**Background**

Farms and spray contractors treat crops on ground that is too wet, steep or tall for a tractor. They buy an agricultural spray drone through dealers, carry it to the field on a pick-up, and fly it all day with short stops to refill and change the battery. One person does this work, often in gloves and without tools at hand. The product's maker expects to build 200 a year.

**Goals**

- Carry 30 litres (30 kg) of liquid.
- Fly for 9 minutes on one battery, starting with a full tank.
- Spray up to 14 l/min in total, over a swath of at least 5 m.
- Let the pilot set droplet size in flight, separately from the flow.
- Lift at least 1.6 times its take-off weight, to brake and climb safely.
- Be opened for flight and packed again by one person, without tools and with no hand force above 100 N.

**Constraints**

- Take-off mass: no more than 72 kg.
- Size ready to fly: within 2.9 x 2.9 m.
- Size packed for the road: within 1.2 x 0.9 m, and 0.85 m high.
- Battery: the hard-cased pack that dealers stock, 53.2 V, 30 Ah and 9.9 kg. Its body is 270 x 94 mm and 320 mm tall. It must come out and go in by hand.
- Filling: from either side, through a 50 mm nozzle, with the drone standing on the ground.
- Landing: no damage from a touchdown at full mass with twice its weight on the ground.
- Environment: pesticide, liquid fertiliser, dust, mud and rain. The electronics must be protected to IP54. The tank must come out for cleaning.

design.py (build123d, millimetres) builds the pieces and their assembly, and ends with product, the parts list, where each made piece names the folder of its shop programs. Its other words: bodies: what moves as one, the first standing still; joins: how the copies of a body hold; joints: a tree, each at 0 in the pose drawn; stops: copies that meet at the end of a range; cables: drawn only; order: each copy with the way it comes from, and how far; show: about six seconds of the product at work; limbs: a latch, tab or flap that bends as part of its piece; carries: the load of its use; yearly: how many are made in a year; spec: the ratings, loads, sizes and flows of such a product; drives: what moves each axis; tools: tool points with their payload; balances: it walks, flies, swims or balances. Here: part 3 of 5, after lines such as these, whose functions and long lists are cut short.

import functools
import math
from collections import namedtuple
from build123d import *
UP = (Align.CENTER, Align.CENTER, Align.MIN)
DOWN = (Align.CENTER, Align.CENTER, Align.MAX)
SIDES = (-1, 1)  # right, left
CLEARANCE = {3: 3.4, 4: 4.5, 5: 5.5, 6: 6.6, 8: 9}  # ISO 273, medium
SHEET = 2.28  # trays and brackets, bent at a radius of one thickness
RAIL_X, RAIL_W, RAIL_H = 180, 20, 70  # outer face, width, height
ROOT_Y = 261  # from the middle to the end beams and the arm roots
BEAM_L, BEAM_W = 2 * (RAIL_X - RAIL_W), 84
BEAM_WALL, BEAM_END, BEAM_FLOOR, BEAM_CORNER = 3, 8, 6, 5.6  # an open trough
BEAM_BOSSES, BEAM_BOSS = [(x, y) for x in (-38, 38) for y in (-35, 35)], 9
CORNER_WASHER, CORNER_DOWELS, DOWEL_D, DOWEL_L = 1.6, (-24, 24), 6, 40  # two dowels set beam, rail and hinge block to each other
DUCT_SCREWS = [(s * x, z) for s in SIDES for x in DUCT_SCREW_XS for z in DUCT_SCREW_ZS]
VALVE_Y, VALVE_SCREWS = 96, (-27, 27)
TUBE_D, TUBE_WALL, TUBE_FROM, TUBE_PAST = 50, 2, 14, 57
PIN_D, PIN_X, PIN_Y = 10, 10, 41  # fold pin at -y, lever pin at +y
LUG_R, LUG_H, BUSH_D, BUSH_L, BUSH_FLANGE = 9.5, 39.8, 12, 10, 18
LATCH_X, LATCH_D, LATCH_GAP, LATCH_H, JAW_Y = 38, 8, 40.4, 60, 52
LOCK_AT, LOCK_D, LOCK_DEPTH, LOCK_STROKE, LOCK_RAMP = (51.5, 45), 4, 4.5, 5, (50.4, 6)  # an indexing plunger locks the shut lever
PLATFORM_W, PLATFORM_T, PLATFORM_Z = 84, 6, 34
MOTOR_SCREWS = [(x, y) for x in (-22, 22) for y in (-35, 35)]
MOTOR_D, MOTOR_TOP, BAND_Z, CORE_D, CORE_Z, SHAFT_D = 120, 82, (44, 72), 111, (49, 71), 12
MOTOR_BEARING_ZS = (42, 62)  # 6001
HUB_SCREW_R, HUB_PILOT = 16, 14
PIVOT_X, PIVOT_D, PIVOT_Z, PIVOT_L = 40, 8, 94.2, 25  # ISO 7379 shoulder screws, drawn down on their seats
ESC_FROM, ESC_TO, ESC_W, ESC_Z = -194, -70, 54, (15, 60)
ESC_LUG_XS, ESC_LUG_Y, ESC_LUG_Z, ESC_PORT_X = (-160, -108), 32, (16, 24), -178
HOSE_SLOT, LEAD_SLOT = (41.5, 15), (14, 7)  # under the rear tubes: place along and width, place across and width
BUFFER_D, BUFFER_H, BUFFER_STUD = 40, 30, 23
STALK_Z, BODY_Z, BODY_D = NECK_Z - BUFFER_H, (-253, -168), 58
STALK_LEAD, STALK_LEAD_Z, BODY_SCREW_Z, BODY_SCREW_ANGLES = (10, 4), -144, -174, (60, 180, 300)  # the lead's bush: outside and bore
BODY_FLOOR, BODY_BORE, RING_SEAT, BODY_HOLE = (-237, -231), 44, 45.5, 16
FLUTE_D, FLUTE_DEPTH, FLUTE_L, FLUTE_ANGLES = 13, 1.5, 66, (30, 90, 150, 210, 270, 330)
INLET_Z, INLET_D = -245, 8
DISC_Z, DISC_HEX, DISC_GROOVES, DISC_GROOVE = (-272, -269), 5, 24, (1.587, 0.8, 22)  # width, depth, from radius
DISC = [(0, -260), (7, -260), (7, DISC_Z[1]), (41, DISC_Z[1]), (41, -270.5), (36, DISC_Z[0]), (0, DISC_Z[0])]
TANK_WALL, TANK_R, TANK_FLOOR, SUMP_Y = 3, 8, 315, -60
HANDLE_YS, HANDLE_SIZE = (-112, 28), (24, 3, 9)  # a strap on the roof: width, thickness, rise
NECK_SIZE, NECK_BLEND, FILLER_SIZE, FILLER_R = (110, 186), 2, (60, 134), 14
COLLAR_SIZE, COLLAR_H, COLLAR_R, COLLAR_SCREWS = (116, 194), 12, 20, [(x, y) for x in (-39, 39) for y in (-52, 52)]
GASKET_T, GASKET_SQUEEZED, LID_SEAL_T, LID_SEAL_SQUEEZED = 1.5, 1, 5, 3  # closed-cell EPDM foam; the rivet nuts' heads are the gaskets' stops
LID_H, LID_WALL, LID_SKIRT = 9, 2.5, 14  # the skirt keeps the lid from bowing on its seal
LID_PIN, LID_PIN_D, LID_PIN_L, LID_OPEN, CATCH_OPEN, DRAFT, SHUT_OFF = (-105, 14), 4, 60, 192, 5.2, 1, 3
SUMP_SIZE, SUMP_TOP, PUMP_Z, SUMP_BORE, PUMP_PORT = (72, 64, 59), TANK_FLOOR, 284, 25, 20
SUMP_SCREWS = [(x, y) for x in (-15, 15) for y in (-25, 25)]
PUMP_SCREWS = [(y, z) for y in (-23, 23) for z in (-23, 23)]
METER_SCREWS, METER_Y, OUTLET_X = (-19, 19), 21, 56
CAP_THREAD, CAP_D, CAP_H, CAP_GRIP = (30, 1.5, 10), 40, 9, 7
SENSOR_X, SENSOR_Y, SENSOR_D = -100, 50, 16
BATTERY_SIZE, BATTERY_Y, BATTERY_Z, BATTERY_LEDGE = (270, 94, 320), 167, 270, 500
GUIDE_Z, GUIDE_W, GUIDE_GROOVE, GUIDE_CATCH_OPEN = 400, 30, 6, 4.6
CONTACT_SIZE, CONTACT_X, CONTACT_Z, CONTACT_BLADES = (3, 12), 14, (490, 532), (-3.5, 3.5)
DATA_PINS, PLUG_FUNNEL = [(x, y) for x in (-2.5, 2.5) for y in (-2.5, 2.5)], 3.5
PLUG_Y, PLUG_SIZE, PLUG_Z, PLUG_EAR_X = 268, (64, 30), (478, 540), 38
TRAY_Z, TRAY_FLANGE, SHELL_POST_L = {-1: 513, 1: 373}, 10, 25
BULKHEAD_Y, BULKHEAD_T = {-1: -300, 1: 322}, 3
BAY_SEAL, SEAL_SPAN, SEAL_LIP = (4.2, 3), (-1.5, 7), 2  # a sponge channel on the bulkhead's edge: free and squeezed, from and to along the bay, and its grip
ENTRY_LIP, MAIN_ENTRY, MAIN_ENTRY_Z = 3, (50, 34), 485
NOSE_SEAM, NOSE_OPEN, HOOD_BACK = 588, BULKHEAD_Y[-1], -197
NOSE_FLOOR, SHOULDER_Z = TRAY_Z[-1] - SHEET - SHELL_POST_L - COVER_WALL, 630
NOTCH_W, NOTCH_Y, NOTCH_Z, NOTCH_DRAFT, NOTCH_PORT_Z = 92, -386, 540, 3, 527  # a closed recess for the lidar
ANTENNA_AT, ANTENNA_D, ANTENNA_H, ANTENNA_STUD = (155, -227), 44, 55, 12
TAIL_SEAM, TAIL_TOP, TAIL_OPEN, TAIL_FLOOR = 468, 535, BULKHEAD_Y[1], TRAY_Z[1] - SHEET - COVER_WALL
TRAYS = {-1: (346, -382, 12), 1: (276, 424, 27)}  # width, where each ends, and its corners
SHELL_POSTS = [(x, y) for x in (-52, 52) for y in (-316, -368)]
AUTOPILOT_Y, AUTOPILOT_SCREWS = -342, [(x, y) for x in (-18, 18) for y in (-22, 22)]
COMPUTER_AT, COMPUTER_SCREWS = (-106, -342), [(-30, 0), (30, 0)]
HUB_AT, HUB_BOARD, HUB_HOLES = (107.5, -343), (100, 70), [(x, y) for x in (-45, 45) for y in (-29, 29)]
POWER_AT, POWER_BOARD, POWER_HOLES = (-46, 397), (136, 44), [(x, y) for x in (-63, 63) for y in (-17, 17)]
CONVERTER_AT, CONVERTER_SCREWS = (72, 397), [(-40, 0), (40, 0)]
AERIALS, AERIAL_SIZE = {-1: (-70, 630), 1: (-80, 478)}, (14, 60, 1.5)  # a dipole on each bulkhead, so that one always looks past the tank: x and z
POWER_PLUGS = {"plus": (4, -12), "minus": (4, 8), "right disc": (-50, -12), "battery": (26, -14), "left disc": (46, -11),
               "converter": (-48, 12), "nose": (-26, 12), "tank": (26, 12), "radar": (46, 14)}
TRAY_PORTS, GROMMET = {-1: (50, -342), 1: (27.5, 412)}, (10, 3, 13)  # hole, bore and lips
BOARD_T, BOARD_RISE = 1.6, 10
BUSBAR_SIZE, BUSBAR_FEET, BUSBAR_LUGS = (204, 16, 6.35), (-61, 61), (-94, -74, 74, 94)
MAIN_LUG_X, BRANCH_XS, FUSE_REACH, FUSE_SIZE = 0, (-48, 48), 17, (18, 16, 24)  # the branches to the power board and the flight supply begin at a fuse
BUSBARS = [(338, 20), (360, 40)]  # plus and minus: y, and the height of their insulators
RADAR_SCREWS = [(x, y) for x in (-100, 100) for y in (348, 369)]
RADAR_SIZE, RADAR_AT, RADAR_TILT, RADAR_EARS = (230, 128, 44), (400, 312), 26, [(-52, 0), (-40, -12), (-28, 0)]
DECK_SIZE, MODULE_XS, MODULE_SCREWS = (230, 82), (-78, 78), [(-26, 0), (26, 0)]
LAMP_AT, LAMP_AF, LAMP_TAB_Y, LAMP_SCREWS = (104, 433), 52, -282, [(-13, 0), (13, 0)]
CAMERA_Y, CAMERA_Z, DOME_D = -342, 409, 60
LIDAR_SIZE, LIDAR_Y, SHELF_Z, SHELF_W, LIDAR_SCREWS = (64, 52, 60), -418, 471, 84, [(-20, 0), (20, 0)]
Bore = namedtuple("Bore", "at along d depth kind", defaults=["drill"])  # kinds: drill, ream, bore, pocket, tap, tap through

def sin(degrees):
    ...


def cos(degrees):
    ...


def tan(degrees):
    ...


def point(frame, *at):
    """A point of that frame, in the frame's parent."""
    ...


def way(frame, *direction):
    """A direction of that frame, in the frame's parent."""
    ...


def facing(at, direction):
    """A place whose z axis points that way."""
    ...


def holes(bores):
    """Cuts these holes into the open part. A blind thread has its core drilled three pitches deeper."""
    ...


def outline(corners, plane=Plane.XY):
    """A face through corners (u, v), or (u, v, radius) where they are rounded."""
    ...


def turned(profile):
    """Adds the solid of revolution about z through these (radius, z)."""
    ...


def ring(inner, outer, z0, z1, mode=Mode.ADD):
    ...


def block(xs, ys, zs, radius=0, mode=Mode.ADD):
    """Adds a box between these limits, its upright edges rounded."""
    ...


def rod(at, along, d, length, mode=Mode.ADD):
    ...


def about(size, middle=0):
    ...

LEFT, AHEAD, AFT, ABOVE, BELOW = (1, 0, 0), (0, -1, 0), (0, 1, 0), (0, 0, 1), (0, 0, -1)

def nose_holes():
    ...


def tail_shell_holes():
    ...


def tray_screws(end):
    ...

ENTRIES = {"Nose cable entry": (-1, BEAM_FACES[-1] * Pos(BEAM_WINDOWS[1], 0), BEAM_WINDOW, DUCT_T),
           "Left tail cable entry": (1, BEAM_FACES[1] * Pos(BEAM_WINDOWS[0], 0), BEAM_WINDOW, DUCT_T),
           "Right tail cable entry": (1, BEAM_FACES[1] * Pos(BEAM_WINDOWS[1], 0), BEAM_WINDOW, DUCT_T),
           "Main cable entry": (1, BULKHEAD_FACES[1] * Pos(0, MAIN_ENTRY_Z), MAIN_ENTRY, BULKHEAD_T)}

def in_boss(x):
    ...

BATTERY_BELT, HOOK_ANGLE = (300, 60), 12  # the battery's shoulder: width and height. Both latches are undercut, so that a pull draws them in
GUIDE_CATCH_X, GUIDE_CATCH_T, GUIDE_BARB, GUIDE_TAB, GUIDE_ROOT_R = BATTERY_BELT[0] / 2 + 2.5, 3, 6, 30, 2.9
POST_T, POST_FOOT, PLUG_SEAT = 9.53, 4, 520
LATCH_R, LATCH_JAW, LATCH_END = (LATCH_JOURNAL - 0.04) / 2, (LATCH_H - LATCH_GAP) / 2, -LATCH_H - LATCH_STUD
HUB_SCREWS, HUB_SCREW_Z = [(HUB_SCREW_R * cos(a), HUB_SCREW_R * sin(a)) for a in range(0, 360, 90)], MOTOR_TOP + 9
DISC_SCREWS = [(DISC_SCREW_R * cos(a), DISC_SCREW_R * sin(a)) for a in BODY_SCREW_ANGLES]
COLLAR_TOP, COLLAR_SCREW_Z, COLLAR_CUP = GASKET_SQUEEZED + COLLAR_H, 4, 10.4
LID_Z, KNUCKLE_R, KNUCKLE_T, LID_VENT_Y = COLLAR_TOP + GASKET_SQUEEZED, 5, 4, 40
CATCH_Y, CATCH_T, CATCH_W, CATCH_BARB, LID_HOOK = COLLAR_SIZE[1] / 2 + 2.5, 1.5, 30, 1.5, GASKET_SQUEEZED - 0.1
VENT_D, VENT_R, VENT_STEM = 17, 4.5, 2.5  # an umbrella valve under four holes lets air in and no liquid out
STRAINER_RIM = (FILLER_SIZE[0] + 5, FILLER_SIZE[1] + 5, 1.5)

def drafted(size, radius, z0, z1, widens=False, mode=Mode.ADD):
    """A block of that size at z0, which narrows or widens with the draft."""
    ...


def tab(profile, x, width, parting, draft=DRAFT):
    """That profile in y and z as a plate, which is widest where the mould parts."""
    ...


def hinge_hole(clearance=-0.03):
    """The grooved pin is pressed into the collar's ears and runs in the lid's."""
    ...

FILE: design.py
def collar_core():
    """The room under the collar's top, between its two walls and round the screws' cups."""
    (w, l), low, wall = COLLAR_SIZE, GASKET_SQUEEZED, LID_WALL
    with BuildPart() as core:
        drafted((w - 2 * wall, l - 2 * wall), COLLAR_R - wall, low, COLLAR_TOP - wall)
        drafted([side + 7 for side in FILLER_SIZE], FILLER_R + 3.5, low, COLLAR_TOP, widens=True, mode=Mode.SUBTRACT)
        with Locations(*[(x, y, low) for x, y in COLLAR_SCREWS]):
            Cone(COLLAR_CUP / 2 + 2, COLLAR_CUP / 2 + 2.3, COLLAR_H, align=UP, mode=Mode.SUBTRACT)
        fillet(core.edges().group_by(Axis.Z)[-1], wall / 2)
    return core.part


def collar_moulding():
    (w, l), (py, pz), low, core = COLLAR_SIZE, LID_PIN, GASKET_SQUEEZED, collar_core()
    ear = [(1.5 - l / 2, low), (1.5 - l / 2, COLLAR_TOP), (-0.5 - l / 2, COLLAR_TOP), (py + 4.5, pz + KNUCKLE_R, 4), (py - KNUCKLE_R, pz + KNUCKLE_R, 4), (py - KNUCKLE_R - 0.5, low)]
    ears, slot = [tab(ear, s * (LID_PIN_L - KNUCKLE_T) / 2, KNUCKLE_T, low) for s in SIDES], catch_face(low, True) + 0.25
    with BuildPart() as collar:
        drafted(COLLAR_SIZE, COLLAR_R, low, COLLAR_TOP)
        add(ears)
        block(about(CATCH_W + 12), (l / 2 - 2, slot + 4), (low, low + LID_WALL), 1.5)  # the keeper for the lid's catch
        block(about(CATCH_W + 2), (l / 2 + 0.5, slot), (low, COLLAR_TOP), mode=Mode.SUBTRACT)
        add(core, mode=Mode.SUBTRACT)
        drafted(FILLER_SIZE, FILLER_R, low, COLLAR_TOP, widens=True, mode=Mode.SUBTRACT)
        block(*map(about, STRAINER_RIM[:2]), (COLLAR_TOP - STRAINER_RIM[2], LID_Z), FILLER_R + 2.5, Mode.SUBTRACT)
        with Locations(*[(x, y, COLLAR_SCREW_Z) for x, y in COLLAR_SCREWS]):
            Cone(COLLAR_CUP / 2, COLLAR_CUP / 2 + 0.3, COLLAR_H, align=UP, mode=Mode.SUBTRACT)
        holes([Bore((x, y, low), ABOVE, 5.8, COLLAR_H) for x, y in COLLAR_SCREWS])
    return collar.part


def make_filler_collar():
    moulding = collar_moulding()
    with BuildPart() as collar:
        add(moulding)
        holes(hinge_hole())
    return collar.part


def catch_face(z, outer=False):
    """The catch leans out as it goes down, as the mould shuts off beside it."""
    return CATCH_Y + CATCH_T * outer + (LID_Z + LID_H - LID_WALL - z) * tan(SHUT_OFF)


def lid_moulding():
    (w, l), (py, pz), top, wall, hook = COLLAR_SIZE, LID_PIN, LID_Z + LID_H, LID_WALL, LID_HOOK
    rib, r = COLLAR_TOP + LID_SEAL_SQUEEZED, KNUCKLE_R
    knuckle = [(1.5 - l / 2, LID_Z), (1.5 - l / 2, top - 1.5), (py - r + 0.5, pz + r, 3), (py - r, pz), (py - r + 0.5, pz - r, 3), (py + r - 0.5, pz - r, 3), (py + r, pz)]
    catch = [(l / 2 - 1.5, top - 1), (l / 2 - 1.5, top - wall), (CATCH_Y, top - wall, 0.5), (catch_face(-4), -4), (catch_face(-4) + 0.8, -4),
             (catch_face(hook, True) + CATCH_BARB, hook - 0.8), (catch_face(hook, True) + CATCH_BARB, hook), (catch_face(hook, True), hook), (catch_face(top - 1, True), top - 1, 1)]
    tabs = [tab(catch, 0, CATCH_W, LID_Z, SHUT_OFF), *(tab(knuckle, s * (LID_PIN_L / 2 - 1.5 * KNUCKLE_T - 0.2), KNUCKLE_T, LID_Z) for s in SIDES)]
    with BuildPart() as lid:
        drafted(COLLAR_SIZE, COLLAR_R, LID_Z, top)
        chamfer(lid.edges().group_by(Axis.Z)[-1], 1)
        add(tabs)
        drafted((w - 2 * wall, l - 2 * wall), COLLAR_R - wall, LID_Z, top - wall, mode=Mode.SUBTRACT)
        fillet(lid.edges(Select.LAST).group_by(Axis.Z)[-1], wall / 2)
        drafted((w - 21.5, l - 25.5), 23, rib, top - wall, widens=True)  # the rib that presses on the seal
        drafted((w - 25.5, l - 29.5), 21, rib, top - wall, mode=Mode.SUBTRACT)
        drafted([side - 9 for side in FILLER_SIZE], FILLER_R - 2.5, top - wall - LID_SKIRT, top - wall, widens=True)
        drafted([side - 11.6 for side in FILLER_SIZE], FILLER_R - 3.8, top - wall - LID_SKIRT, top - wall, mode=Mode.SUBTRACT)
        rod((0, LID_VENT_Y, top), ABOVE, VENT_D + 2 * wall, wall)  # the dome of the breather
        holes([Bore((0, LID_VENT_Y, top - wall), ABOVE, VENT_D, wall)])
    return lid.part


def lid_holes():
    vents = [(0, 0, VENT_STEM), *[(VENT_R * cos(a), VENT_R * sin(a), 2) for a in range(0, 360, 90)]]
    return [*hinge_hole(0.3), *[Bore((x, LID_VENT_Y + y, LID_Z + LID_H + LID_WALL), BELOW, d, LID_WALL) for x, y, d in vents]]


def make_filler_lid():
    moulding = lid_moulding()
    with BuildPart() as lid:
        add(moulding)
        holes(lid_holes())
    return lid.part


COLLAR_GASKET, GASKET_HOLE = ((COLLAR_SIZE[0] - 18, COLLAR_SIZE[1] - 22), 24), 10.5  # size and corner; round the rivet nuts' heads
LID_SEAL = [((COLLAR_SIZE[0] - less, COLLAR_SIZE[1] - less - 4), corner) for less, corner in ((14, 27), (27, 20))]  # outside and opening


def make_collar_gasket():
    with BuildPart() as gasket:
        with BuildSketch():
            RectangleRounded(*COLLAR_GASKET[0], COLLAR_GASKET[1])
            RectangleRounded(*FILLER_SIZE, FILLER_R, mode=Mode.SUBTRACT)
            with Locations(*COLLAR_SCREWS):
                Circle(GASKET_HOLE / 2, mode=Mode.SUBTRACT)
        extrude(amount=GASKET_T)
    return gasket.part


def make_lid_seal():
    with BuildPart() as seal:
        with BuildSketch():
            for (size, corner), mode in zip(LID_SEAL, (Mode.ADD, Mode.SUBTRACT)):
                RectangleRounded(*size, corner, mode=mode)
        extrude(amount=LID_SEAL_T)
    return seal.part


SUMP = Pos(0, SUMP_Y, SUMP_TOP)
CAP_SEAL, PUMP_SEAL = (36, 1.6), (25, 1.6)  # the seats of O-rings 31 x 2 and 20 x 2
SUMP_GROOVE, RIVET_HEAD = (32, 42.4, 3), (10.5, 1)  # for an O-ring 32 x 4 against the tank's floor, and for the heads of the rivet nuts


def sump_holes():
    (w, l, h), z = SUMP_SIZE, PUMP_Z - SUMP_TOP
    return [Bore((0, 0, 0), BELOW, SUMP_BORE, h), Bore((0, 0, -h), ABOVE, *CAP_SEAL, "pocket"),
            *[Bore((x, y, -h * (s < 0)), (0, 0, -s), CLEARANCE[5], h / 2) for s in SIDES for x, y in SUMP_SCREWS],
            *[Bore((x, y, 0), BELOW, *RIVET_HEAD, "pocket") for x, y in SUMP_SCREWS],
            *[Bore((s * w / 2, 0, z), (-s, 0, 0), *size) for s in SIDES for size in ((PUMP_PORT, w / 2), (*PUMP_SEAL, "pocket"))],
            *[Bore((s * w / 2, y, z + dz), (-s, 0, 0), 4, 11.5, "tap") for s in SIDES for y, dz in PUMP_SCREWS],
            *[Bore((0, l / 2, z + dz), AHEAD, 4, 9.5, "tap") for dz in METER_SCREWS]]


def make_sump_block():
    (w, l, h), (d, pitch, length) = SUMP_SIZE, CAP_THREAD
    with BuildPart() as sump:
        block(about(w), about(l), (-h, 0), 4)
        holes(sump_holes())
        ring(SUMP_GROOVE[0] / 2, SUMP_GROOVE[1] / 2, -SUMP_GROOVE[2], 0, Mode.SUBTRACT)
        holes([Bore((0, 0, -h), ABOVE, d, length + 2), Bore((0, 0, -h), ABOVE, d - pitch, length + 6)])
    return sump.part


STRAINER_D, CAP_RELIEF = 23, (13.9, 0, 2.5)
CAP = [(0, -CAP_H), (CAP_D / 2 - 3, -CAP_H), (CAP_D / 2, 3 - CAP_H), (CAP_D / 2, 0), (CAP_THREAD[0] / 2, 0), (CAP_THREAD[0] / 2, CAP_THREAD[2] - 1.2),
       (CAP_THREAD[0] / 2 - 1.2, CAP_THREAD[2]), (STRAINER_D / 2, CAP_THREAD[2]), (STRAINER_D / 2, 3), (0, 3)]
CAP_FLUTES = [((CAP_D + FLUTE_D) / 2 - FLUTE_DEPTH) * Vector(cos(a), sin(a)) for a in FLUTE_ANGLES]


def make_strainer_cap():
    with BuildPart() as cap:
        turned(CAP)
        ring(CAP_RELIEF[0], CAP_D, *CAP_RELIEF[1:], Mode.SUBTRACT)
        holes([Bore((p.X, p.Y, -CAP_H), ABOVE, FLUTE_D, CAP_GRIP) for p in CAP_FLUTES])  # a grip for the fingers
    return cap.part


# ---------------------------------------------------------------- Sheet metal and boards
def bent(line, plane, thickness=SHEET, radius=SHEET):
    """The section of a sheet that lies to the right of this line."""
    line = [Vector(*p) for p in line]
    runs = [(b - a).normalized() for a, b in zip(line, line[1:])]
    near, far = [], []
    for p, before, after in zip(line, runs[:1] + runs, runs + runs[-1:]):
        right = Vector(before.Y + after.Y, -before.X - after.X) / (1 + before.dot(after))
        turn, q = before.cross(after).Z, p + right * thickness
        radii = [(), ()] if abs(turn) < 1e-6 else [(radius,), (radius + thickness,)][::1 if turn > 0 else -1]
        near.append((p.X, p.Y, *radii[0]))
        far.append((q.X, q.Y, *radii[1]))
    return outline(near + far[::-1], plane)


def around(centre, offsets):
    return [(centre[0] + x, centre[1] + y) for x, y in offsets]


CLINCH_HOLE, STANDOFF_HOLE = 5.4, 4.2  # for self-clinching M4 nuts and M3 standoffs


def tray_line(end):
    """It begins clear of the bulkhead's seal, and its far edge is turned up."""
    first, last, z = BULKHEAD_Y[end] + end * (SEAL_SPAN[1] + 0.5), TRAYS[end][1] - end * SHEET, TRAY_Z[end]
    return [(first, z), (last, z), (last, z + TRAY_FLANGE)][::end]


def make_tray(end, punched):
    (width, last, corner), z, line = TRAYS[end], TRAY_Z[end], tray_line(end)
    bend = last - end * (2 * SHEET + 0.5)
    half = [(width / 2, 0), (width / 2, bend - end * corner, 3), (width / 2 - corner, bend), (width / 2 - corner, last)]
    with BuildPart() as tray:
        extrude(bent(line, Plane.YZ), width, both=True)
        extrude(outline(half + [(-c[0], *c[1:]) for c in half[::-1]], Plane.XY.offset(z)), 50, both=True, mode=Mode.INTERSECT)
        holes([Bore((x, y, z), BELOW, d, SHEET) for spots, d in [*punched, (tray_screws(end), CLEARANCE[4]), ([TRAY_PORTS[end]], GROMMET[0])] for x, y in spots])
    return tray.part


NOSE_UNIT_SCREWS = around((0, AUTOPILOT_Y), AUTOPILOT_SCREWS) + around(COMPUTER_AT, COMPUTER_SCREWS)


def make_nose_tray():
    return make_tray(-1, [(SHELL_POSTS + NOSE_UNIT_SCREWS, CLEARANCE[4]), (around(HUB_AT, HUB_HOLES), STANDOFF_HOLE)])

def make_tail_tray():
    standoffs = around(POWER_AT, POWER_HOLES) + around(CONVERTER_AT, CONVERTER_SCREWS)
    feet = [(x, y) for x in BUSBAR_FEET for y, _ in BUSBARS]
    return make_tray(1, [(feet, CLEARANCE[4]), (RADAR_SCREWS, CLINCH_HOLE), (standoffs, STANDOFF_HOLE)])


def make_radio_deck():
    with BuildPart() as deck:
        block(*map(about, DECK_SIZE), (0, SHEET), 6)
        holes([Bore((x, y, 0), ABOVE, CLEARANCE[4], SHEET) for x, y in BEAM_BOSSES + [p for x in MODULE_XS for p in around((x, 0), MODULE_SCREWS)]])
        block(about(50), about(44), (0, SHEET), 8, Mode.SUBTRACT)
    return deck.part


LAMP_BAR_LINE = [(LIDAR_Y - LIDAR_SIZE[1] / 2 - 4, SHELF_Z), (NOTCH_Y - 4.5, SHELF_Z), (NOTCH_Y + 5, NOSE_FLOOR), (LAMP_TAB_Y, NOSE_FLOOR), (LAMP_TAB_Y, LAMP_AT[1] - 12)]


def make_lamp_bar():
    """Its tongue steps down to carry the lidar."""
    (x, z), front, step = LAMP_AT, LAMP_BAR_LINE[0][0], NOTCH_Y + 10
    half = [(x - 22, LAMP_TAB_Y + 9), (x - 22, LAMP_TAB_Y - 14, 4), (0, LAMP_TAB_Y - 14), (0, front), (SHELF_W / 2, front, 6), (SHELF_W / 2, step, 2), (62, step, 8),
            (x + 22, NOSE_OPEN - 14, 8), (x + 22, LAMP_TAB_Y + 9)]
    with BuildPart() as bar:
        extrude(bent(LAMP_BAR_LINE, Plane.YZ), 2 * x, both=True)
        plan = [outline([(s * c[0], *c[1:]) for c in half], Plane.XY.offset(z)) for s in SIDES]
        extrude(plan[0] + plan[1], 100, both=True, mode=Mode.INTERSECT)
        holes([b._replace(along=BELOW) for b in nose_holes()])
        holes([Bore((u, v, SHELF_Z), BELOW, CLEARANCE[4], SHEET) for u, v in around((0, LIDAR_Y), LIDAR_SCREWS)])
        holes([Bore((s * x + u, LAMP_TAB_Y, z + v), AHEAD, d, SHEET) for s in SIDES for (u, v), d in [*((p, CLEARANCE[4]) for p in LAMP_SCREWS), ((0, 0), 8)]])
    return bar.part


RADAR = Pos(0, *RADAR_AT) * Rot(X=RADAR_TILT)
RADAR_BRACKET_LINE = [(s * (RADAR_SIZE[0] / 2 + SHEET), z) for s in SIDES for z in (272, TAIL_FLOOR)[::-s]]


def make_radar_bracket():
    (x, low), (y0, y1) = RADAR_BRACKET_LINE[-1], (RADAR_SCREWS[0][1] - 8, RADAR_SCREWS[1][1] + 14)
    with BuildPart() as bracket:
        extrude(bent(RADAR_BRACKET_LINE, Plane.XZ.offset(-y1)), y1 - y0)
        extrude(outline([(y0, low, 8), (y1, low + 10, 8), (y1, TAIL_FLOOR + 5), (y0, TAIL_FLOOR + 5)], Plane.YZ), 2 * x, both=True, mode=Mode.INTERSECT)
        holes([b._replace(along=BELOW) for b in tail_shell_holes()[:len(RADAR_SCREWS)]])
        holes([Bore(point(RADAR, -x, y, z), LEFT, CLEARANCE[4], 2 * x) for y, z in RADAR_EARS])
    return bracket.part


def busbar_holes():
    return [Bore((x, 0, BUSBAR_SIZE[2]), BELOW, 6, BUSBAR_SIZE[2], "tap through") for x in (*BUSBAR_LUGS, MAIN_LUG_X, *BRANCH_XS)]


def make_busbar():
    with BuildPart() as bar:
        block(*map(about, BUSBAR_SIZE[:2]), (0, BUSBAR_SIZE[2]), 3)
        holes([Bore((x, 0, 0), ABOVE, 4.8, BUSBAR_SIZE[2]) for x in BUSBAR_FEET] + busbar_holes())
    return bar.part


def make_board(size, screws, wires=()):
    with BuildPart() as board:
        block(*map(about, size), (0, BOARD_T), 3)
        holes([Bore((x, y, 0), ABOVE, d, BOARD_T) for spots, d in ((screws, 3.2), (wires, 2.8)) for x, y in spots])
    return board.part


def make_hub_board():
    return make_board(HUB_BOARD, HUB_HOLES)


def make_power_board():
    return make_board(POWER_BOARD, POWER_HOLES, [POWER_PLUGS["plus"], POWER_PLUGS["minus"]])


# ---------------------------------------------------------------- Bought units
def make_motor_base():
    with BuildPart() as base:
        low, high = MOTOR_BEARING_ZS
        turned([(14, PLATFORM_Z), (53, PLATFORM_Z), (56, 37), (56, 43), (53, 43), (53, 38), (18, 38), (18, 72), (14, 72), (14, high), (12.5, high), (12.5, low + 8), (14, low + 8)])
        with Locations(*[(x, y, 38) for x, y in MOTOR_SCREWS]):
            Cylinder(5.5, 7, align=UP)
        with PolarLocations(54.5, 12, start_angle=15):  # air inlets
            with Locations((0, 0, 40.5)):
                Box(6, 18, 3, mode=Mode.SUBTRACT)
        block((-60, -52), about(34), (PLATFORM_Z + 0.5, 43.5), 2)  # phase leads
        holes([Bore((x, y, PLATFORM_Z), ABOVE, 5, 10.8) for x, y in MOTOR_SCREWS])
    return base.part


STATOR_SLOTS, MAGNETS = 36, 42


def make_motor_stator():
    with BuildPart() as stator:
        with BuildSketch(Plane.XY.offset(CORE_Z[0])):
            Circle(CORE_D / 2)
            with PolarLocations(50, STATOR_SLOTS):
                Rectangle(14, 4, mode=Mode.SUBTRACT)
            with PolarLocations(30, 6):
                Circle(9, mode=Mode.SUBTRACT)
            Circle(18, mode=Mode.SUBTRACT)
        extrude(amount=CORE_Z[1] - CORE_Z[0])
    return stator.part


def make_motor_winding():
    with BuildPart() as winding:
        ring(43, 54, CORE_Z[0] - 3.5, CORE_Z[0])
        ring(43, 54, CORE_Z[1], CORE_Z[1] + 3.5)
        with BuildSketch(Plane.XY.offset(CORE_Z[0])):
            with PolarLocations(48.5, STATOR_SLOTS):
                Rectangle(10, 3.8)
        extrude(amount=CORE_Z[1] - CORE_Z[0])
    return winding.part


def make_motor_band():
    """The steel ring with its magnets."""
    with BuildPart() as band:
        ring(MOTOR_D / 2 - 1.6, MOTOR_D / 2, *BAND_Z)
        with BuildSketch(Plane.XY.offset(CORE_Z[0])):
            with PolarLocations(CORE_D / 2 + 2, MAGNETS):
                Rectangle(2.6, 7)
        extrude(amount=CORE_Z[1] - CORE_Z[0])
    return band.part


def make_motor_bell():
    """With its shaft, and the retainer under the lower bearing that takes the lift."""
    (low, high), r, top = MOTOR_BEARING_ZS, SHAFT_D / 2, MOTOR_TOP
    with BuildPart() as bell:
        turned([(0, low - 4), (8.5, low - 4), (8.5, low), (r, low), (r, high + 8), (8.5, high + 8), (8.5, 73), (22, 73), (22, top - 3), (55, top - 3), (55, BAND_Z[1]),
                (MOTOR_D / 2, BAND_Z[1]), (MOTOR_D / 2, top - 2), (MOTOR_D / 2 - 2, top), (HUB_PILOT / 2 - 0.02, top), (HUB_PILOT / 2 - 0.02, top + 3), (0, top + 3)])
        with PolarLocations(57.5, 18):  # cooling slots
            with Locations((0, 0, 76.5)):
                Box(8, 14, 4, mode=Mode.SUBTRACT)
        holes([Bore((x, y, top), BELOW, 5, 8) for x, y in HUB_SCREWS])
    return bell.part


def make_ring(inner, outer, height):
    """Washers, and the rings of bearings."""
    with BuildPart() as part:
        ring(inner / 2, outer / 2, 0, height)
    return part.part


ESC_BOARD_Z, PHASE_YS, PHASE_Z, PHASE_X, POWER_D = 44, (-11, 0, 11), 39, ESC_TO - 26, 6.5


def make_controller_case():
    w, (low, top) = ESC_W / 2, ESC_Z
    with BuildPart() as case:
        extrude(outline([(-w, low), (w, low), (w, top - 7), (w - 6, top), (6 - w, top), (-w, top - 7)], Plane.YZ.offset(ESC_FROM)), ESC_TO - ESC_FROM)
        extrude(outline([(ESC_FROM, 0), (ESC_TO, 0), (ESC_TO, top), (ESC_FROM + 34, top), (ESC_FROM, top - 6, 3)], Plane.XZ), ESC_W, both=True, mode=Mode.INTERSECT)
        for x in ESC_LUG_XS:
            block(about(14, x), about(2 * ESC_LUG_Y + 12), ESC_LUG_Z, 5)
        rod((ESC_FROM, 0, 0), LEFT, TUBE_D, 200, Mode.SUBTRACT)
        block((ESC_FROM + 3, ESC_TO - 3), about(ESC_W - 6), (28, 51), 3, Mode.SUBTRACT)
        with Locations(*[(ESC_TO - 45, y, top) for y in range(-15, 16, 6)]):  # fins
            Box(78, 3, 10, mode=Mode.SUBTRACT)
        with BuildSketch(Plane.XY.offset(ESC_BOARD_Z + 2)):  # the seam of its lid
            Rectangle(600, 2 * ESC_W)
            with Locations(((ESC_FROM + ESC_TO) / 2, 0)):
                Rectangle(ESC_TO - ESC_FROM - 1, ESC_W - 1, mode=Mode.SUBTRACT)
        extrude(amount=0.6, mode=Mode.SUBTRACT)
        holes([Bore((x, y, top), BELOW, 5, 4) for x in (ESC_FROM + 36, ESC_TO - 4) for y in about(ESC_W - 14)])  # and the lid's screws
        holes([Bore((ESC_TO, y, PHASE_Z), (-1, 0, 0), POWER_D, 3) for y in PHASE_YS])
        holes([Bore((ESC_PORT_X, 0, 0), ABOVE, 24, 30)] + [Bore((x, s * ESC_LUG_Y, 0), ABOVE, CLEARANCE[4], 30) for x in ESC_LUG_XS for s in SIDES])
    return case.part


def make_controller_board():
    with BuildPart() as board:
        block((ESC_FROM + 4, ESC_TO - 4), about(ESC_W - 8), (ESC_BOARD_Z, ESC_BOARD_Z + 2), 3)
        with Locations(*[(ESC_TO - 14 - 13 * i, y, ESC_BOARD_Z + 2) for i in range(6) for y in (-11, 11)]):  # transistors, against the fins
            Box(10, 12, 5, align=UP)
        for y in (-14, 0, 14):
            rod((ESC_FROM + 38, y, ESC_BOARD_Z - 6), LEFT, 12.5, 30)
        for y in PHASE_YS:  # terminals
            block((PHASE_X - 12, PHASE_X), about(9, y), (PHASE_Z - 4.5, ESC_BOARD_Z))
    return board.part


def make_buffer_plate():
    with BuildPart() as plate:
        turned([(0, -BUFFER_STUD), (3, -BUFFER_STUD), (4, 1 - BUFFER_STUD), (4, 0), (BUFFER_D / 2 - 0.3, 0), (BUFFER_D / 2 - 0.3, 2), (0, 2)])
    return plate.part


def make_buffer_rubber():
    with BuildPart() as rubber:
        rod((0, 0, 2), ABOVE, BUFFER_D, BUFFER_H - 4)
    return rubber.part


DISC_MOTOR = (42, 50)  # its 0.4 N m spins 8 l/min off the disc at 15000 rpm


def make_disc_motor():
    (d, length), z = DISC_MOTOR, BODY_FLOOR[1]
    with BuildPart() as motor:
        turned([(3.05, z - 2), (7.95, z - 2), (7.95, z), (d / 2, z), (d / 2, z + length), (0, z + length), (0, z + 42), (3.05, z + 42), (3.05, z + 38), (9.3, z + 38), (9.3, z + 6), (3.05, z + 6)])
        holes([Bore((x, y, z), ABOVE, 3, 5.5) for x, y in DISC_SCREWS])
    return motor.part


def make_disc_motor_rotor():
    z, end = BODY_FLOOR[1], DISC_Z[0] + 0.5
    with BuildPart() as rotor:
        turned([(0, DISC[0][1]), (3, DISC[0][1]), (3, z + 6.1), (9, z + 6.1), (9, z + 37.9), (3, z + 37.9), (3, z + 41.5), (0, z + 41.5)])
        with BuildSketch(Plane.XY.offset(end)):
            RegularPolygon(DISC_HEX / 2, 6, major_radius=False)
        extrude(amount=DISC[0][1] - end)
        holes([Bore((0, 0, end), ABOVE, 3, 9)])
    return rotor.part


def make_shaft_seal():
    with BuildPart() as seal:  # 6 x 16 x 7
        turned([(7.65, 0), (8, 0.7), (8, 6.3), (7.65, 7), (6.8, 7), (6.6, 2), (5.1, 2), (5.5, 6.2), (4.6, 6.65), (3, 5), (4.4, 2), (4.5, 0)])
    return seal.part


CHECK_TOP, CHECK_NIPPLE = -180, 6


def make_check_valve():
    x, r = HOSE_SLOT[0], BODY_D / 2
    with BuildPart() as valve:
        for d, z0, z1 in ((19, -254, -216), (22, -216, -204), (14, -204, -194), (8, -194, CHECK_TOP)):
            rod((x, 0, z0), ABOVE, d, z1 - z0)
        rod((r, 0, INLET_Z), LEFT, 14, x - r)
        rod((r - CHECK_NIPPLE, 0, INLET_Z), LEFT, INLET_D, CHECK_NIPPLE)
        holes([Bore((x, 0, CHECK_TOP), BELOW, 6, CHECK_TOP - INLET_Z + 3), Bore((r - CHECK_NIPPLE, 0, INLET_Z), LEFT, 5, x - r + CHECK_NIPPLE)])
    return valve.part


PUMP_FLANGE, PUMP_L, PUMP_BARB = 6, 108, 44


def make_pump():
    """z out from the sump block, x aft."""
    z = OUTLET_X - SUMP_SIZE[0] / 2
    with BuildPart() as pump:
        block(about(56), about(56), (0, PUMP_FLANGE), 5)
        turned([(0, -8), (9.9, -8), (9.9, 0), (26, 0), (26, 36), (24, 38), (24, PUMP_L - 14), (27, PUMP_L - 12), (27, PUMP_L - 3), (24, PUMP_L), (12, PUMP_L), (11, PUMP_L - 2), (0, PUMP_L - 2)])
        rod((20, 0, z), LEFT, 13, 12)
        rod((20, 0, z), LEFT, 8, PUMP_BARB - 20)
        revolve(outline([(0, -8), (7, -8), (7, 13), (22, 13), (22, 27), (3.05, 27), (3.05, 44), (11, 44), (11, 84), (3.05, 84), (3.05, 92), (0, 92)], Plane.XZ), Axis.Z, mode=Mode.SUBTRACT)
        holes([Bore((20, 0, z), LEFT, 6, PUMP_BARB)] + [Bore((x, y, 0), ABOVE, CLEARANCE[4], PUMP_FLANGE) for x, y in PUMP_SCREWS])
    return pump.part


def make_pump_impeller():
    with BuildPart() as impeller:
        turned([(0, 17), (3, 17), (5, 24), (19, 24), (19, 26.5), (3, 26.5), (3, 44.1), (10.5, 44.1), (10.5, 83.9), (3, 83.9), (3, 91), (0, 91)])
        with PolarLocations(12.5, 6):
            with Locations((0, 0, 19.5)):
                Box(12, 1.6, 10, rotation=(0, 0, 20))
    return impeller.part


METER_BARB = 27


def make_flow_meter():
    """About the middle of its two channels; its foot reaches the sump block."""
    foot = SUMP_Y + SUMP_SIZE[1] / 2 - METER_Y
    with BuildPart() as meter:
        block(about(2 * OUTLET_X + 24), about(30), about(24), 5)
        block(about(14), (foot, 0), about(18))
        block(about(14), (foot, foot + 4), about(50))
        for s in SIDES:
            rod((s * OUTLET_X, -METER_BARB, 0), AFT, 8, 2 * METER_BARB)
        holes([Bore((s * OUTLET_X, -METER_BARB, 0), AFT, 6, 2 * METER_BARB) for s in SIDES] + [Bore((0, foot, z), AFT, CLEARANCE[4], 4) for z in METER_SCREWS])
    return meter.part


VALVE_INLET, VALVE_OUTLET = (-16, 0, -48), (20, 30, -22)


def make_spray_valve(side):
    """Under the rail's middle; liquid comes in from inboard and leaves aft."""
    x = VALVE_OUTLET[0]
    with BuildPart() as valve:
        block(about(RAIL_W), about(68), (-4, 0), 4)
        with Locations((x, 0, -4)):
            Cylinder(19, 56, align=DOWN)
        fillet(valve.edges().group_by(Axis.Z)[0], 8)
        rod(VALVE_INLET, LEFT, 8, 22)
        rod(VALVE_OUTLET, AHEAD, 8, 20)
        holes([Bore(VALVE_INLET, LEFT, 6, x - VALVE_INLET[0]), Bore(VALVE_OUTLET, AHEAD, 6, VALVE_OUTLET[1]), Bore((x, 0, VALVE_INLET[2] - 5), ABOVE, 10, 36)])
        holes([Bore((0, y, 0), BELOW, CLEARANCE[4], 4) for y in VALVE_SCREWS])
    return valve.part if side > 0 else mirror(valve.part, Plane.YZ)


def make_level_switch():
    with BuildPart() as switch:
        turned([(0, -40), (5.5, -40), (5.5, 2), (12, 2), (12, 6), (5, 9), (4, 14), (0, 14)])
    return switch.part


def make_level_switch_sleeve():
    return make_turned([(5.5, -9), (SENSOR_D / 2 - 0.5, -9), (SENSOR_D / 2 + 0.4, -5), (SENSOR_D / 2 + 0.4, 0), (12, 0), (12, 2), (5.5, 2)])


def make_breather_valve():
    """z up from its seat."""
    r, t = VENT_STEM / 2, LID_WALL
    return make_turned([(0, -1.6), (2.5, -1.6), (7, -0.5), (7, 0), (6.2, 0), (r + 1, -0.6), (r, 0), (r, t), (r + 0.7, t), (0.8, t + 1.6), (0, t + 1.6)])


def make_tank_handle():
    """It lies flat on the heads of two rivet nuts, and stretches round a hand."""
    (width, t, rise), (front, back) = HANDLE_SIZE, HANDLE_YS
    line = [(front - 14, t), (front + 16, t), (front + 36, rise), (back - 36, rise), (back - 16, t), (back + 14, t)]
    with BuildPart() as handle:
        extrude(bent(line, Plane.YZ, t, 12), width / 2, both=True)
        holes([Bore((0, y, 0), ABOVE, CLEARANCE[5], t) for y in HANDLE_YS])
    return handle.part


def make_filler_strainer():
    (w, l), (rim_w, rim_l, rim) = FILLER_SIZE, STRAINER_RIM
    with BuildPart() as basket:
        block(about(w - 3), about(l - 3), (-36, COLLAR_TOP), FILLER_R)
        block(about(rim_w - 0.6), about(rim_l - 0.6), (COLLAR_TOP - rim, COLLAR_TOP - 0.3), FILLER_R + 2.5)
        block(about(w - 4.4), about(l - 4.4), (-35.3, COLLAR_TOP), FILLER_R, Mode.SUBTRACT)
        block(about(w), about(l), (COLLAR_TOP - 0.3, LID_Z), mode=Mode.SUBTRACT)
        with Locations(*[(0, y, -36) for y in range(-48, 49, 12)]):  # the mesh
            Box(w - 20, 6, 4, mode=Mode.SUBTRACT)
    return basket.part


def make_sump_strainer():
    with BuildPart() as strainer:
        ring(STRAINER_D / 2 - 0.7, STRAINER_D / 2 - 0.1, 3, SUMP_SIZE[2])
        with Locations(*[(0, 0, z) for z in (23, 28, 33)]):  # the mesh
            Box(30, 14, 3.5, mode=Mode.SUBTRACT)
    return strainer.part


def make_battery():
    (w, t, h), top, (belt_w, belt_h) = BATTERY_SIZE, BATTERY_Z + BATTERY_SIZE[2], BATTERY_BELT
    with BuildPart() as battery:
        block(about(w), about(t, BATTERY_Y), (BATTERY_Z, top), 10)
        for s in SIDES:
            block((s * (w / 2 - GUIDE_GROOVE), s * w), about(GUIDE_W + 1, BATTERY_Y), (BATTERY_Z, BATTERY_LEDGE), mode=Mode.SUBTRACT)
            flare = [(BATTERY_Y + side * (GUIDE_W / 2 + 0.5 + more), BATTERY_Z + z) for side, more, z in ((-1, 4, 0), (1, 4, 0), (1, 0, 14), (-1, 0, 14))]
            extrude(outline(flare, Plane.YZ.offset(s * w / 2)), GUIDE_GROOVE, both=True, mode=Mode.SUBTRACT)
            block(about(w - 60), about(2, BATTERY_Y + s * t / 2), (BATTERY_Z + 24, BATTERY_LEDGE - 24), mode=Mode.SUBTRACT)  # sunk panels
            holes([Bore((x, BATTERY_Y + s * t / 2, z), (0, -s, 0), 6, 1.5) for x in about(w - 36) for z in (BATTERY_Z + 14, BATTERY_LEDGE - 14)])  # and the screws at their corners
            for y in (22, 30):
                block(about(3, s * w / 2), about(3, BATTERY_Y - y), (BATTERY_Z, BATTERY_LEDGE), mode=Mode.SUBTRACT)
                block(about(3, s * w / 2), about(3, BATTERY_Y + y), (BATTERY_Z, BATTERY_LEDGE), mode=Mode.SUBTRACT)
            block(about(30, s * 105), about(60, BATTERY_Y), (BATTERY_Z - 3, BATTERY_Z), 6)  # feet
        block(about(belt_w), about(t, BATTERY_Y), (BATTERY_LEDGE, BATTERY_LEDGE + belt_h), 10)
        for s in SIDES:  # the latch's seat
            edge, shoulder = s * belt_w / 2, BATTERY_LEDGE + belt_h
            seat = [(edge, shoulder), (edge - s * GUIDE_BARB, shoulder), (edge - s * GUIDE_BARB, shoulder - GUIDE_BARB * tan(HOOK_ANGLE))]
            extrude(outline(seat, Plane.XZ.offset(-BATTERY_Y)), GUIDE_W / 2 + 2, both=True, mode=Mode.SUBTRACT)
        block(about(96), (BATTERY_Y, PLUG_Y + 18), (PLUG_Z[1] + 2, top), 8)
        block(about(PLUG_SIZE[0] - 12), about(PLUG_SIZE[1] - 12, PLUG_Y), (PLUG_Z[1] - 28, top), 3)  # the plug
        for x in (s * CONTACT_X + blade for s in SIDES for blade in CONTACT_BLADES):
            block(about(CONTACT_SIZE[0], x), about(CONTACT_SIZE[1] + 1, PLUG_Y), (PLUG_Z[0], CONTACT_Z[1] + 2), mode=Mode.SUBTRACT)
        holes([Bore((x, PLUG_Y + y, PLUG_Z[0]), ABOVE, 2.2, CONTACT_Z[1] - PLUG_Z[0]) for x, y in DATA_PINS])
        handle = [(-70, top), (-70, top + 38, 14), (70, top + 38, 14), (70, top), (56, top), (56, top + 26, 6), (-56, top + 26, 6), (-56, top)]
        extrude(outline(handle, Plane.XZ.offset(-BATTERY_Y)), 11, both=True)
    return battery.part


def make_socket_contact():
    """Two blades, and the barrel for their lead."""
    with BuildPart() as contact:
        for x in CONTACT_BLADES:
            block(about(CONTACT_SIZE[0], x), about(CONTACT_SIZE[1], PLUG_Y), CONTACT_Z)
        rod((0, PLUG_Y - CONTACT_SIZE[1] / 2, CONTACT_Z[0]), AFT, 13, (CONTACT_SIZE[1] + PLUG_SIZE[1]) / 2)
    return contact.part


def make_battery_socket():
    contact = make_socket_contact()
    with BuildPart() as socket:
        block(about(PLUG_SIZE[0]), about(PLUG_SIZE[1], PLUG_Y), PLUG_Z, 4)
        block(about(2 * PLUG_EAR_X + 14), about(16, PLUG_Y), (PLUG_SEAT, PLUG_SEAT + 4), 4)
        block(about(PLUG_SIZE[0] - 11), about(PLUG_SIZE[1] - 11, PLUG_Y), (PLUG_Z[1] - 30, PLUG_Z[1]), 3, Mode.SUBTRACT)
        mouth = [(i * (PLUG_SIZE[0] - 11) / 2, PLUG_Y + j * (PLUG_SIZE[1] - 11) / 2, 3) for i, j in ((-1, -1), (1, -1), (1, 1), (-1, 1))]
        extrude(outline(mouth, Plane.XY.offset(PLUG_Z[1] - 2 * PLUG_FUNNEL)), 2 * PLUG_FUNNEL, taper=-math.degrees(math.atan(0.5)), mode=Mode.SUBTRACT)
        for x, y in DATA_PINS:
            rod((x, PLUG_Y + y, PLUG_Z[1] - 30), ABOVE, 2, 14)
        add([Pos(s * CONTACT_X, 0, 0) * contact for s in SIDES], mode=Mode.SUBTRACT)
        holes([Bore((s * PLUG_EAR_X, PLUG_Y, PLUG_SEAT), ABOVE, CLEARANCE[4], 4) for s in SIDES])
    return socket.part


def make_finned_case(size, screws):
    """A sealed module with cooling fins, tapped M4 from below."""
    w, l, h = size
    with BuildPart() as case:
        block(about(w), about(l), (0, h), 4)
        with Locations(*[(x, 0, h) for x in range(10 - w // 2, w // 2 - 8, 6)]):
            Box(3, l - 22, 8, mode=Mode.SUBTRACT)
        holes([Bore((x, y, 0), ABOVE, 4, 8) for x, y in screws])
    return case.part


COMPUTER_SIZE, MODULE_SIZE, AUTOPILOT_SIZE, CONVERTER_SIZE = (84, 62, 26), (64, 50, 16), (50, 60, 28), (68, 38, 26)


def make_aerial():
    w, l, t = AERIAL_SIZE
    with BuildPart() as aerial:
        block(about(w), about(l), (0, t), 2)
    return aerial.part


def make_cable_entry(name):
    """A rubber plate, pierced and slit for each lead that passes it."""
    _, place, size, wall = ENTRIES[name]
    with BuildPart() as entry:
        block(*(about(side + 0.4) for side in size), (0, wall), 8.2)
        block(*(about(side + 2 * ENTRY_LIP) for side in size), (wall, wall + ENTRY_LIP), 8 + ENTRY_LIP)
        holes([Bore(at - along * 12, along, d, 24) for at, along, d in crossings(place * Pos(0, 0, (wall + ENTRY_LIP) / 2), size)])
    return entry.part


def make_converter():
    case = make_finned_case(CONVERTER_SIZE, [])
    with BuildPart() as converter:
        add(case)
        block(about(2 * CONVERTER_SCREWS[1][0] + 10), about(16), (0, BOARD_T), 4)
        holes([Bore((x, y, 0), ABOVE, CLEARANCE[3], BOARD_T) for x, y in CONVERTER_SCREWS])
    return converter.part


def make_post(length, across, depth):
    """Standoffs and insulators, tapped M4 at both ends."""
    with BuildPart() as post:
        with BuildSketch():
            RegularPolygon(across / 2, 6, major_radius=False)
        extrude(amount=length)
        holes([Bore((0, 0, 0), ABOVE, 4, depth), Bore((0, 0, length), BELOW, 4, depth)])
    return post.part


LUG_PALM, LUG_REACH, BRANCH_REACH, MAIN_LUG = 1.5, 23, 17, (CONTACT_X, 24)


def make_cable_lug(barrel, reach):
    with BuildPart() as lug:
        block(about(11), (-11, 5.5), (0, LUG_PALM), 2)
        rod((0, -9, 3), AHEAD, barrel, reach - 9)
        Hole(3.25)
    return lug.part


def make_terminal_fuse():
    """Its foot is screwed to the busbar, and the branch's lug to its top."""
    w, l, h = FUSE_SIZE
    with BuildPart() as fuse:
        block((-6.5, FUSE_REACH), about(13), (0, LUG_PALM), 2)
        block(about(w, FUSE_REACH), about(l), (0, h), 2)
        holes([Bore((0, 0, 0), ABOVE, 6.5, LUG_PALM), Bore((FUSE_REACH, 0, h), BELOW, 6, 10)])
    return fuse.part


def make_flag_lug():
    with BuildPart() as lug:
        block((-7, MAIN_LUG[0] + 7), about(15), (0, LUG_PALM), 3)
        rod((MAIN_LUG[0], 0, 0), ABOVE, 12, MAIN_LUG[1])
        Hole(3.25)
    return lug.part


def make_rtk_antenna():
    with BuildPart() as antenna:
        turned([(0, -ANTENNA_STUD), (6, -ANTENNA_STUD), (6, 0), (ANTENNA_D / 2, 0), (ANTENNA_D / 2 - 4, ANTENNA_H, 5), (0, ANTENNA_H)])
    return antenna.part


LAMP_DEPTH, LED_R, LED_D = 26, 11, 18


def make_headlamp():
    """z to the front."""
    with BuildPart() as lamp:
        with BuildSketch() as face:
            RegularPolygon(LAMP_AF / 2, 6, major_radius=False)
            fillet(face.vertices(), 4)
        extrude(amount=LAMP_DEPTH)
        with Locations((0, 0, LAMP_DEPTH)):
            with PolarLocations(LED_R, 3, start_angle=30):
                Cylinder(LED_D / 2, 6, mode=Mode.SUBTRACT)
        holes([Bore((x, y, 0), ABOVE, 4, 8) for x, y in LAMP_SCREWS])
    return lamp.part


def make_headlamp_lens():
    with BuildPart() as lens:
        turned([(0, -3), (LED_D / 2, -3), (LED_D / 2, 3, 3), (0, 3)])
    return lens.part


CAMERA_FLANGE, DOME_TOP = NOSE_FLOOR - SHEET - 3, 440


def make_camera_gimbal():
    """About the tilt axis; the servo is in its left arm."""
    z = CAMERA_FLANGE - CAMERA_Z
    with BuildPart() as gimbal:
        block(about(120), about(68), (z, z + 3), 8)
        turned([(0, DOME_TOP - CAMERA_Z), (DOME_D / 2 + 2, DOME_TOP - CAMERA_Z), (DOME_D / 2 + 4, z - 20), (DOME_D / 2 + 4, z), (0, z)])
        for s in SIDES:
            block((s * 14.2, s * 22), about(16), (-8, DOME_TOP - CAMERA_Z), 2)
        holes([Bore((-18, 0, 0), LEFT, 6.1, 36)] + [Bore((x, y - CAMERA_Y, z), ABOVE, CLEARANCE[4], 3) for x, y in SHELL_POSTS])
    return gimbal.part


def make_camera_head():
    with BuildPart() as head:
        block(about(28), about(22), about(24), 4)
        rod((-17.8, 0, 0), LEFT, 6, 35.6)
        rod((0, 0, 0), AHEAD, 15, 22)
        holes([Bore((0, -22, 0), AFT, 10, 1.5)])
    return head.part


def make_camera_dome():
    r, top = DOME_D / 2, DOME_TOP - CAMERA_Z
    with BuildPart() as dome:
        turned([(0, -r), (r, -r, 22), (r, top), (r - 1.5, top), (r - 1.5, 1.5 - r, 20.5), (0, 1.5 - r)])
    return dome.part


def make_lidar():
    w, l, h = LIDAR_SIZE
    with BuildPart() as lidar:
        block(about(w), about(l), (0, h - 12), 5)
        extrude(outline([(l / 2, h - 14), (l / 2, h), (-l / 2 + 4, h, 8), (-l / 2 - 6, h - 14)], Plane.YZ), w / 2 + 3, both=True)  # its visor
        block(about(w - 20), about(4, -l / 2), (8, h - 20), mode=Mode.SUBTRACT)  # the window
        holes([Bore((x, y, 0), ABOVE, 4, 8) for x, y in LIDAR_SCREWS])
        holes([Bore((s * w / 2, y, z), (-s, 0, 0), 5, 1.5) for s in SIDES for y in about(l - 20) for z in (10, h - 24)])  # the screws of its case
    return lidar.part


def make_radar():
    w, l, h = RADAR_SIZE
    with BuildPart() as radar:
        extrude(outline([(-l / 2, -h / 2, 4), (l / 2, -h / 2, 4), (l / 2, 0, 4), (l / 2 - 18, h / 2, 4), (-l / 2, h / 2, 4)], Plane.YZ), w / 2, both=True)
        holes([Bore((s * w / 2, y, z), (-s, 0, 0), 4, 9) for s in SIDES for y, z in RADAR_EARS])
        holes([Bore((s * w / 2, y, z), (-s, 0, 0), 6, 1.5) for s in SIDES for y, z in ((l / 2 - 10, 10 - h / 2), (l / 2 - 26, h / 2 - 10), (0, 10 - h / 2))])  # the screws of its end caps
    return radar.part


# ---------------------------------------------------------------- Standard parts
HEADS = {"ISO4762": {3: (5.5, 3, 2.5), 4: (7, 4, 3), 5: (8.5, 5, 4), 6: (10, 6, 5), 8: (13, 8, 6)},
         "ISO7380": {3: (5.7, 1.65, 2), 4: (7.6, 2.2, 2.5), 5: (9.5, 2.75, 3), 6: (10.5, 3.3, 4)}}
LOCK_NUTS = {4: (7, 3.2, 5), 5: (8, 4.7, 6.2), 6: (10, 5.2, 7)}


def hexagon(across, z, amount, mode=Mode.ADD):
    extrude(outline([(across / 2 / cos(30) * cos(a), across / 2 / cos(30) * sin(a)) for a in range(0, 360, 60)], Plane.XY.offset(z)), amount, mode=mode)


def make_screw(standard, d, length):
    head, height, key = HEADS[standard][d]
    r, tip = head / 2, 0.12 * d
    crown = [(r, 0.9 * height), (0.9 * r, height)] if standard == "ISO4762" else [(r, 0.15 * height), (0.8 * r, 0.68 * height), (0.45 * r, height)]
    with BuildPart() as screw:
        turned([(0, -length), (d / 2 - tip, -length), (d / 2, tip - length), (d / 2, 0), (r, 0), *crown, (0, height)])
        hexagon(key, height, -0.55 * height, Mode.SUBTRACT)
    return screw.part


def make_nut(d, across, height, collar=0):
    with BuildPart() as nut:
        hexagon(across, 0, height)
        if collar:
            turned([(0, height), (0.47 * across, height), (0.4 * across, collar), (0, collar)])
        Hole(d / 2)
    return nut.part


FLANGE_NUT = (14.2, 1.1, 10, 6.5, 9.1)  # M6, DIN 6926: the flange and its edge, across the flats and their top, height


def make_flange_nut():
    flange, edge, *sizes = FLANGE_NUT
    body = make_nut(6, *sizes)
    with BuildPart() as nut:
        add(body)
        turned([(3, 0), (flange / 2, 0), (flange / 2, edge), (sizes[0] / 2 - 0.5, 2 * edge), (3, 2 * edge)])
    return nut.part


def make_turned(profile):
    with BuildPart() as part:
        turned(profile)
    return part.part


def make_dowel(d, length):
    return make_turned([(0, 0), (0.4 * d, 0), (d / 2, 0.1 * d), (d / 2, length - 0.1 * d), (0.4 * d, length), (0, length)])


def make_shoulder_screw():
    with BuildPart() as screw:
        turned([(0, -11), (2.4, -11), (3, -10.4), (3, -2.6), (2.3, -2.6), (2.3, 0), (PIVOT_D / 2, 0), (PIVOT_D / 2, PIVOT_L), (6.5, PIVOT_L), (6.5, PIVOT_L + 5), (6, PIVOT_L + 5.5), (0, PIVOT_L + 5.5)])
        hexagon(4, PIVOT_L + 5.5, -3.3, Mode.SUBTRACT)
    return screw.part


def make_bush():
    r = PIN_D / 2
    return make_turned([(r, 1 - BUSH_L), (BUSH_D / 2 - 0.4, 1 - BUSH_L), (BUSH_D / 2, 1.8 - BUSH_L), (BUSH_D / 2, 0), (BUSH_FLANGE / 2, 0), (BUSH_FLANGE / 2, 1), (r + 0.3, 1), (r, 0.7)])


def make_e_clip():
    with BuildPart() as clip:
        ring(4, 8, 0, 1)
        block(about(6.5), (0, 9), (0, 1), mode=Mode.SUBTRACT)
    return clip.part


def make_plunger_body():
    """z out of the jaw, from its face."""
    with BuildPart() as body:
        turned([(0, 0.3 - LATCH_JAW), (3.3, 0.3 - LATCH_JAW), (4, 1 - LATCH_JAW), (4, 0), (0, 0)])
        hexagon(10, 0, 4.5)
        Hole(LOCK_D / 2 + 0.03)
    return body.part


def make_plunger_pin():
    """With its knob."""
    r, tip = LOCK_D / 2, LUG_H / 2 - LATCH_H / 2 - LOCK_DEPTH
    return make_turned([(0, tip), (r - 0.6, tip), (r, tip + 0.6), (r, 4.5), (5, 4.5), (5, 8), (8, 10), (8, 14, 1.5), (0, 14)])


def make_o_ring(bore, cord):
    with BuildPart() as seal:
        Torus((bore + cord) / 2, cord / 2)
    return seal.part


def make_rivet_nut():
    return make_turned([(2.5, 1), (5, 1), (5, 0), (3.5, 0), (3.5, -16), (0, -16), (0, -14.5), (2.5, -14.5)])


def make_clinch_nut():
    return make_turned([(2, -0.9), (CLINCH_HOLE / 2, -0.9), (CLINCH_HOLE / 2, 0), (3.95, 0), (3.95, 2), (2, 2)])


def make_grommet(hole, bore, lips, panel):
    half = [(hole / 2, panel / 2), (lips / 2, panel / 2), (lips / 2 - 0.5, panel / 2 + 1.5), (bore / 2, panel / 2 + 1.5)]
    return make_turned(half + [(r, -z) for r, z in half[::-1]])


def make_lead_bush():
    """z out of the stalk, from its face."""
    d, bore = STALK_LEAD
    return make_turned([(bore / 2, -7), (d / 2, -7), (d / 2 + 0.6, -5.2), (d / 2, -5.2), (d / 2, 0), (d / 2 + 2, 0), (d / 2 + 1.5, 2), (bore / 2, 2)])


def make_cable_gland():
    """M16 x 1.5, its thread to -z."""
    with BuildPart() as gland:
        turned([(0, -8), (8, -8), (8, 0), (7.6, 0), (7.6, 5.5), (10.6, 5.5), (10.6, 19), (10.05, 20.1), (7.6, 25), (0, 25)])
        hexagon(19, 0, 3.5)
        Hole(5)
    return gland.part


def make_insert(d, length):
    return make_turned([(d / 2, 0), (d / 2 + 0.5, 0), (d / 2 + 0.5, -length), (d / 2, -length)])

# ---------------------------------------------------------------- Where the pieces go, and in which order
PLACES, BODIES, JOINS, JOINTS, STOPS, DRIVES, LIMBS = {}, {"frame": []}, [], [], [], [], []
HERE = Location()
BLACK, SILVER, WHITE, DARK, RUBBER = "#1a1a1c anodised", "aluminium", "white plastic", "black plastic", "black rubber"


def numbers(vector):
    return [round(v, 4) for v in vector]

class Bench:
    """A sub-assembly. Its pieces are placed in its own axes, in the order in which they go on."""

    def __init__(self, name, frame=HERE, body="frame", steps=None):
        self.name, self.frame, self.body, self.steps = name, frame, body, [] if steps is None else steps

    def within(self, frame=HERE, body=None):
        return Bench(self.name, self.frame * frame, body or self.body, self.steps)

    def aside(self, name, frame=HERE, body=None):
        return Bench(f"{self.name}: {name}", self.frame * frame, body or self.body)

    def place(self, piece, at=HERE, body=None):
        PLACES.setdefault(piece, []).append(self.frame * at)
        BODIES.setdefault(body or self.body, []).append(copy := f"{piece}-{len(PLACES[piece])}")
        return copy

    def step(self, copies, *moves, **words):
        """moves: from their place outward, each a direction and a distance."""
        path = [numbers(way(self.frame, *direction) * distance) for direction, distance in moves]
        self.steps.append({"put": copies, **({"path": path} if path else {}), **words})
        return copies

    def put(self, piece, at=HERE, *moves, join=None, **words):
        copy, = self.step([self.place(piece, at)], *moves, **words)
        if join:
            JOINS.append([copy, *join])
        return copy

    def fasten(self, piece, spots, outward, *moves, join=None):
        """Screws, nuts, inserts and posts whose z axis points outward."""
        copies = self.step([self.place(piece, facing(spot, outward)) for spot in spots], *(moves or [(outward, 60)]))
        JOINS.extend([copy, *join] for copy in copies if join)
        return copies

    def take(self, other, *moves, **words):
        self.steps.append({"group": other.name, "steps": other.steps})
        self.step([f"@{other.name}"], *moves, **words)

    def joint(self, name, kind, on, at, axis, **words):
        JOINTS.append({"name": name, "type": kind, "on": on, "moves": name, "at": numbers(point(self.frame, *at)), "axis": numbers(way(self.frame, *axis)), **words})

    def motor(self, name, at, axis, by, rated, peak, rpm, **words):
        self.joint(name, "hinge", self.body, at, axis, **words)
        DRIVES.append({"joint": name, "by": by, "rated": rated, "peak": peak, "speed": 6 * rpm})


def level(spots, z):
    return [(x, y, z) for x, y in spots]


RIGHT, SIDE_NAMES, END_NAMES = (-1, 0, 0), {-1: "right", 1: "left"}, {-1: "front", 1: "rear"}


def lay_beam(frame, end):
    beam = frame.aside(f"{END_NAMES[end]} beam", Pos(0, end * ROOT_Y, 0) * Rot(Z=90 - 90 * end))
    copy = beam.put("End beam")
    for s in SIDES:
        beam.fasten("Corner dowel", [(s * (BEAM_L / 2 - BEAM_END + 1), 0, z) for z in CORNER_DOWELS], (s, 0, 0), join=(copy, "press"))
    beam.fasten("Clinch nut M4", [(x, BEAM_W / 2 - BEAM_WALL, z) for x, z in DUCT_SCREWS if not in_boss(x)], AHEAD, (AHEAD, 20), (ABOVE, 80), join=(copy, "press"))
    return beam
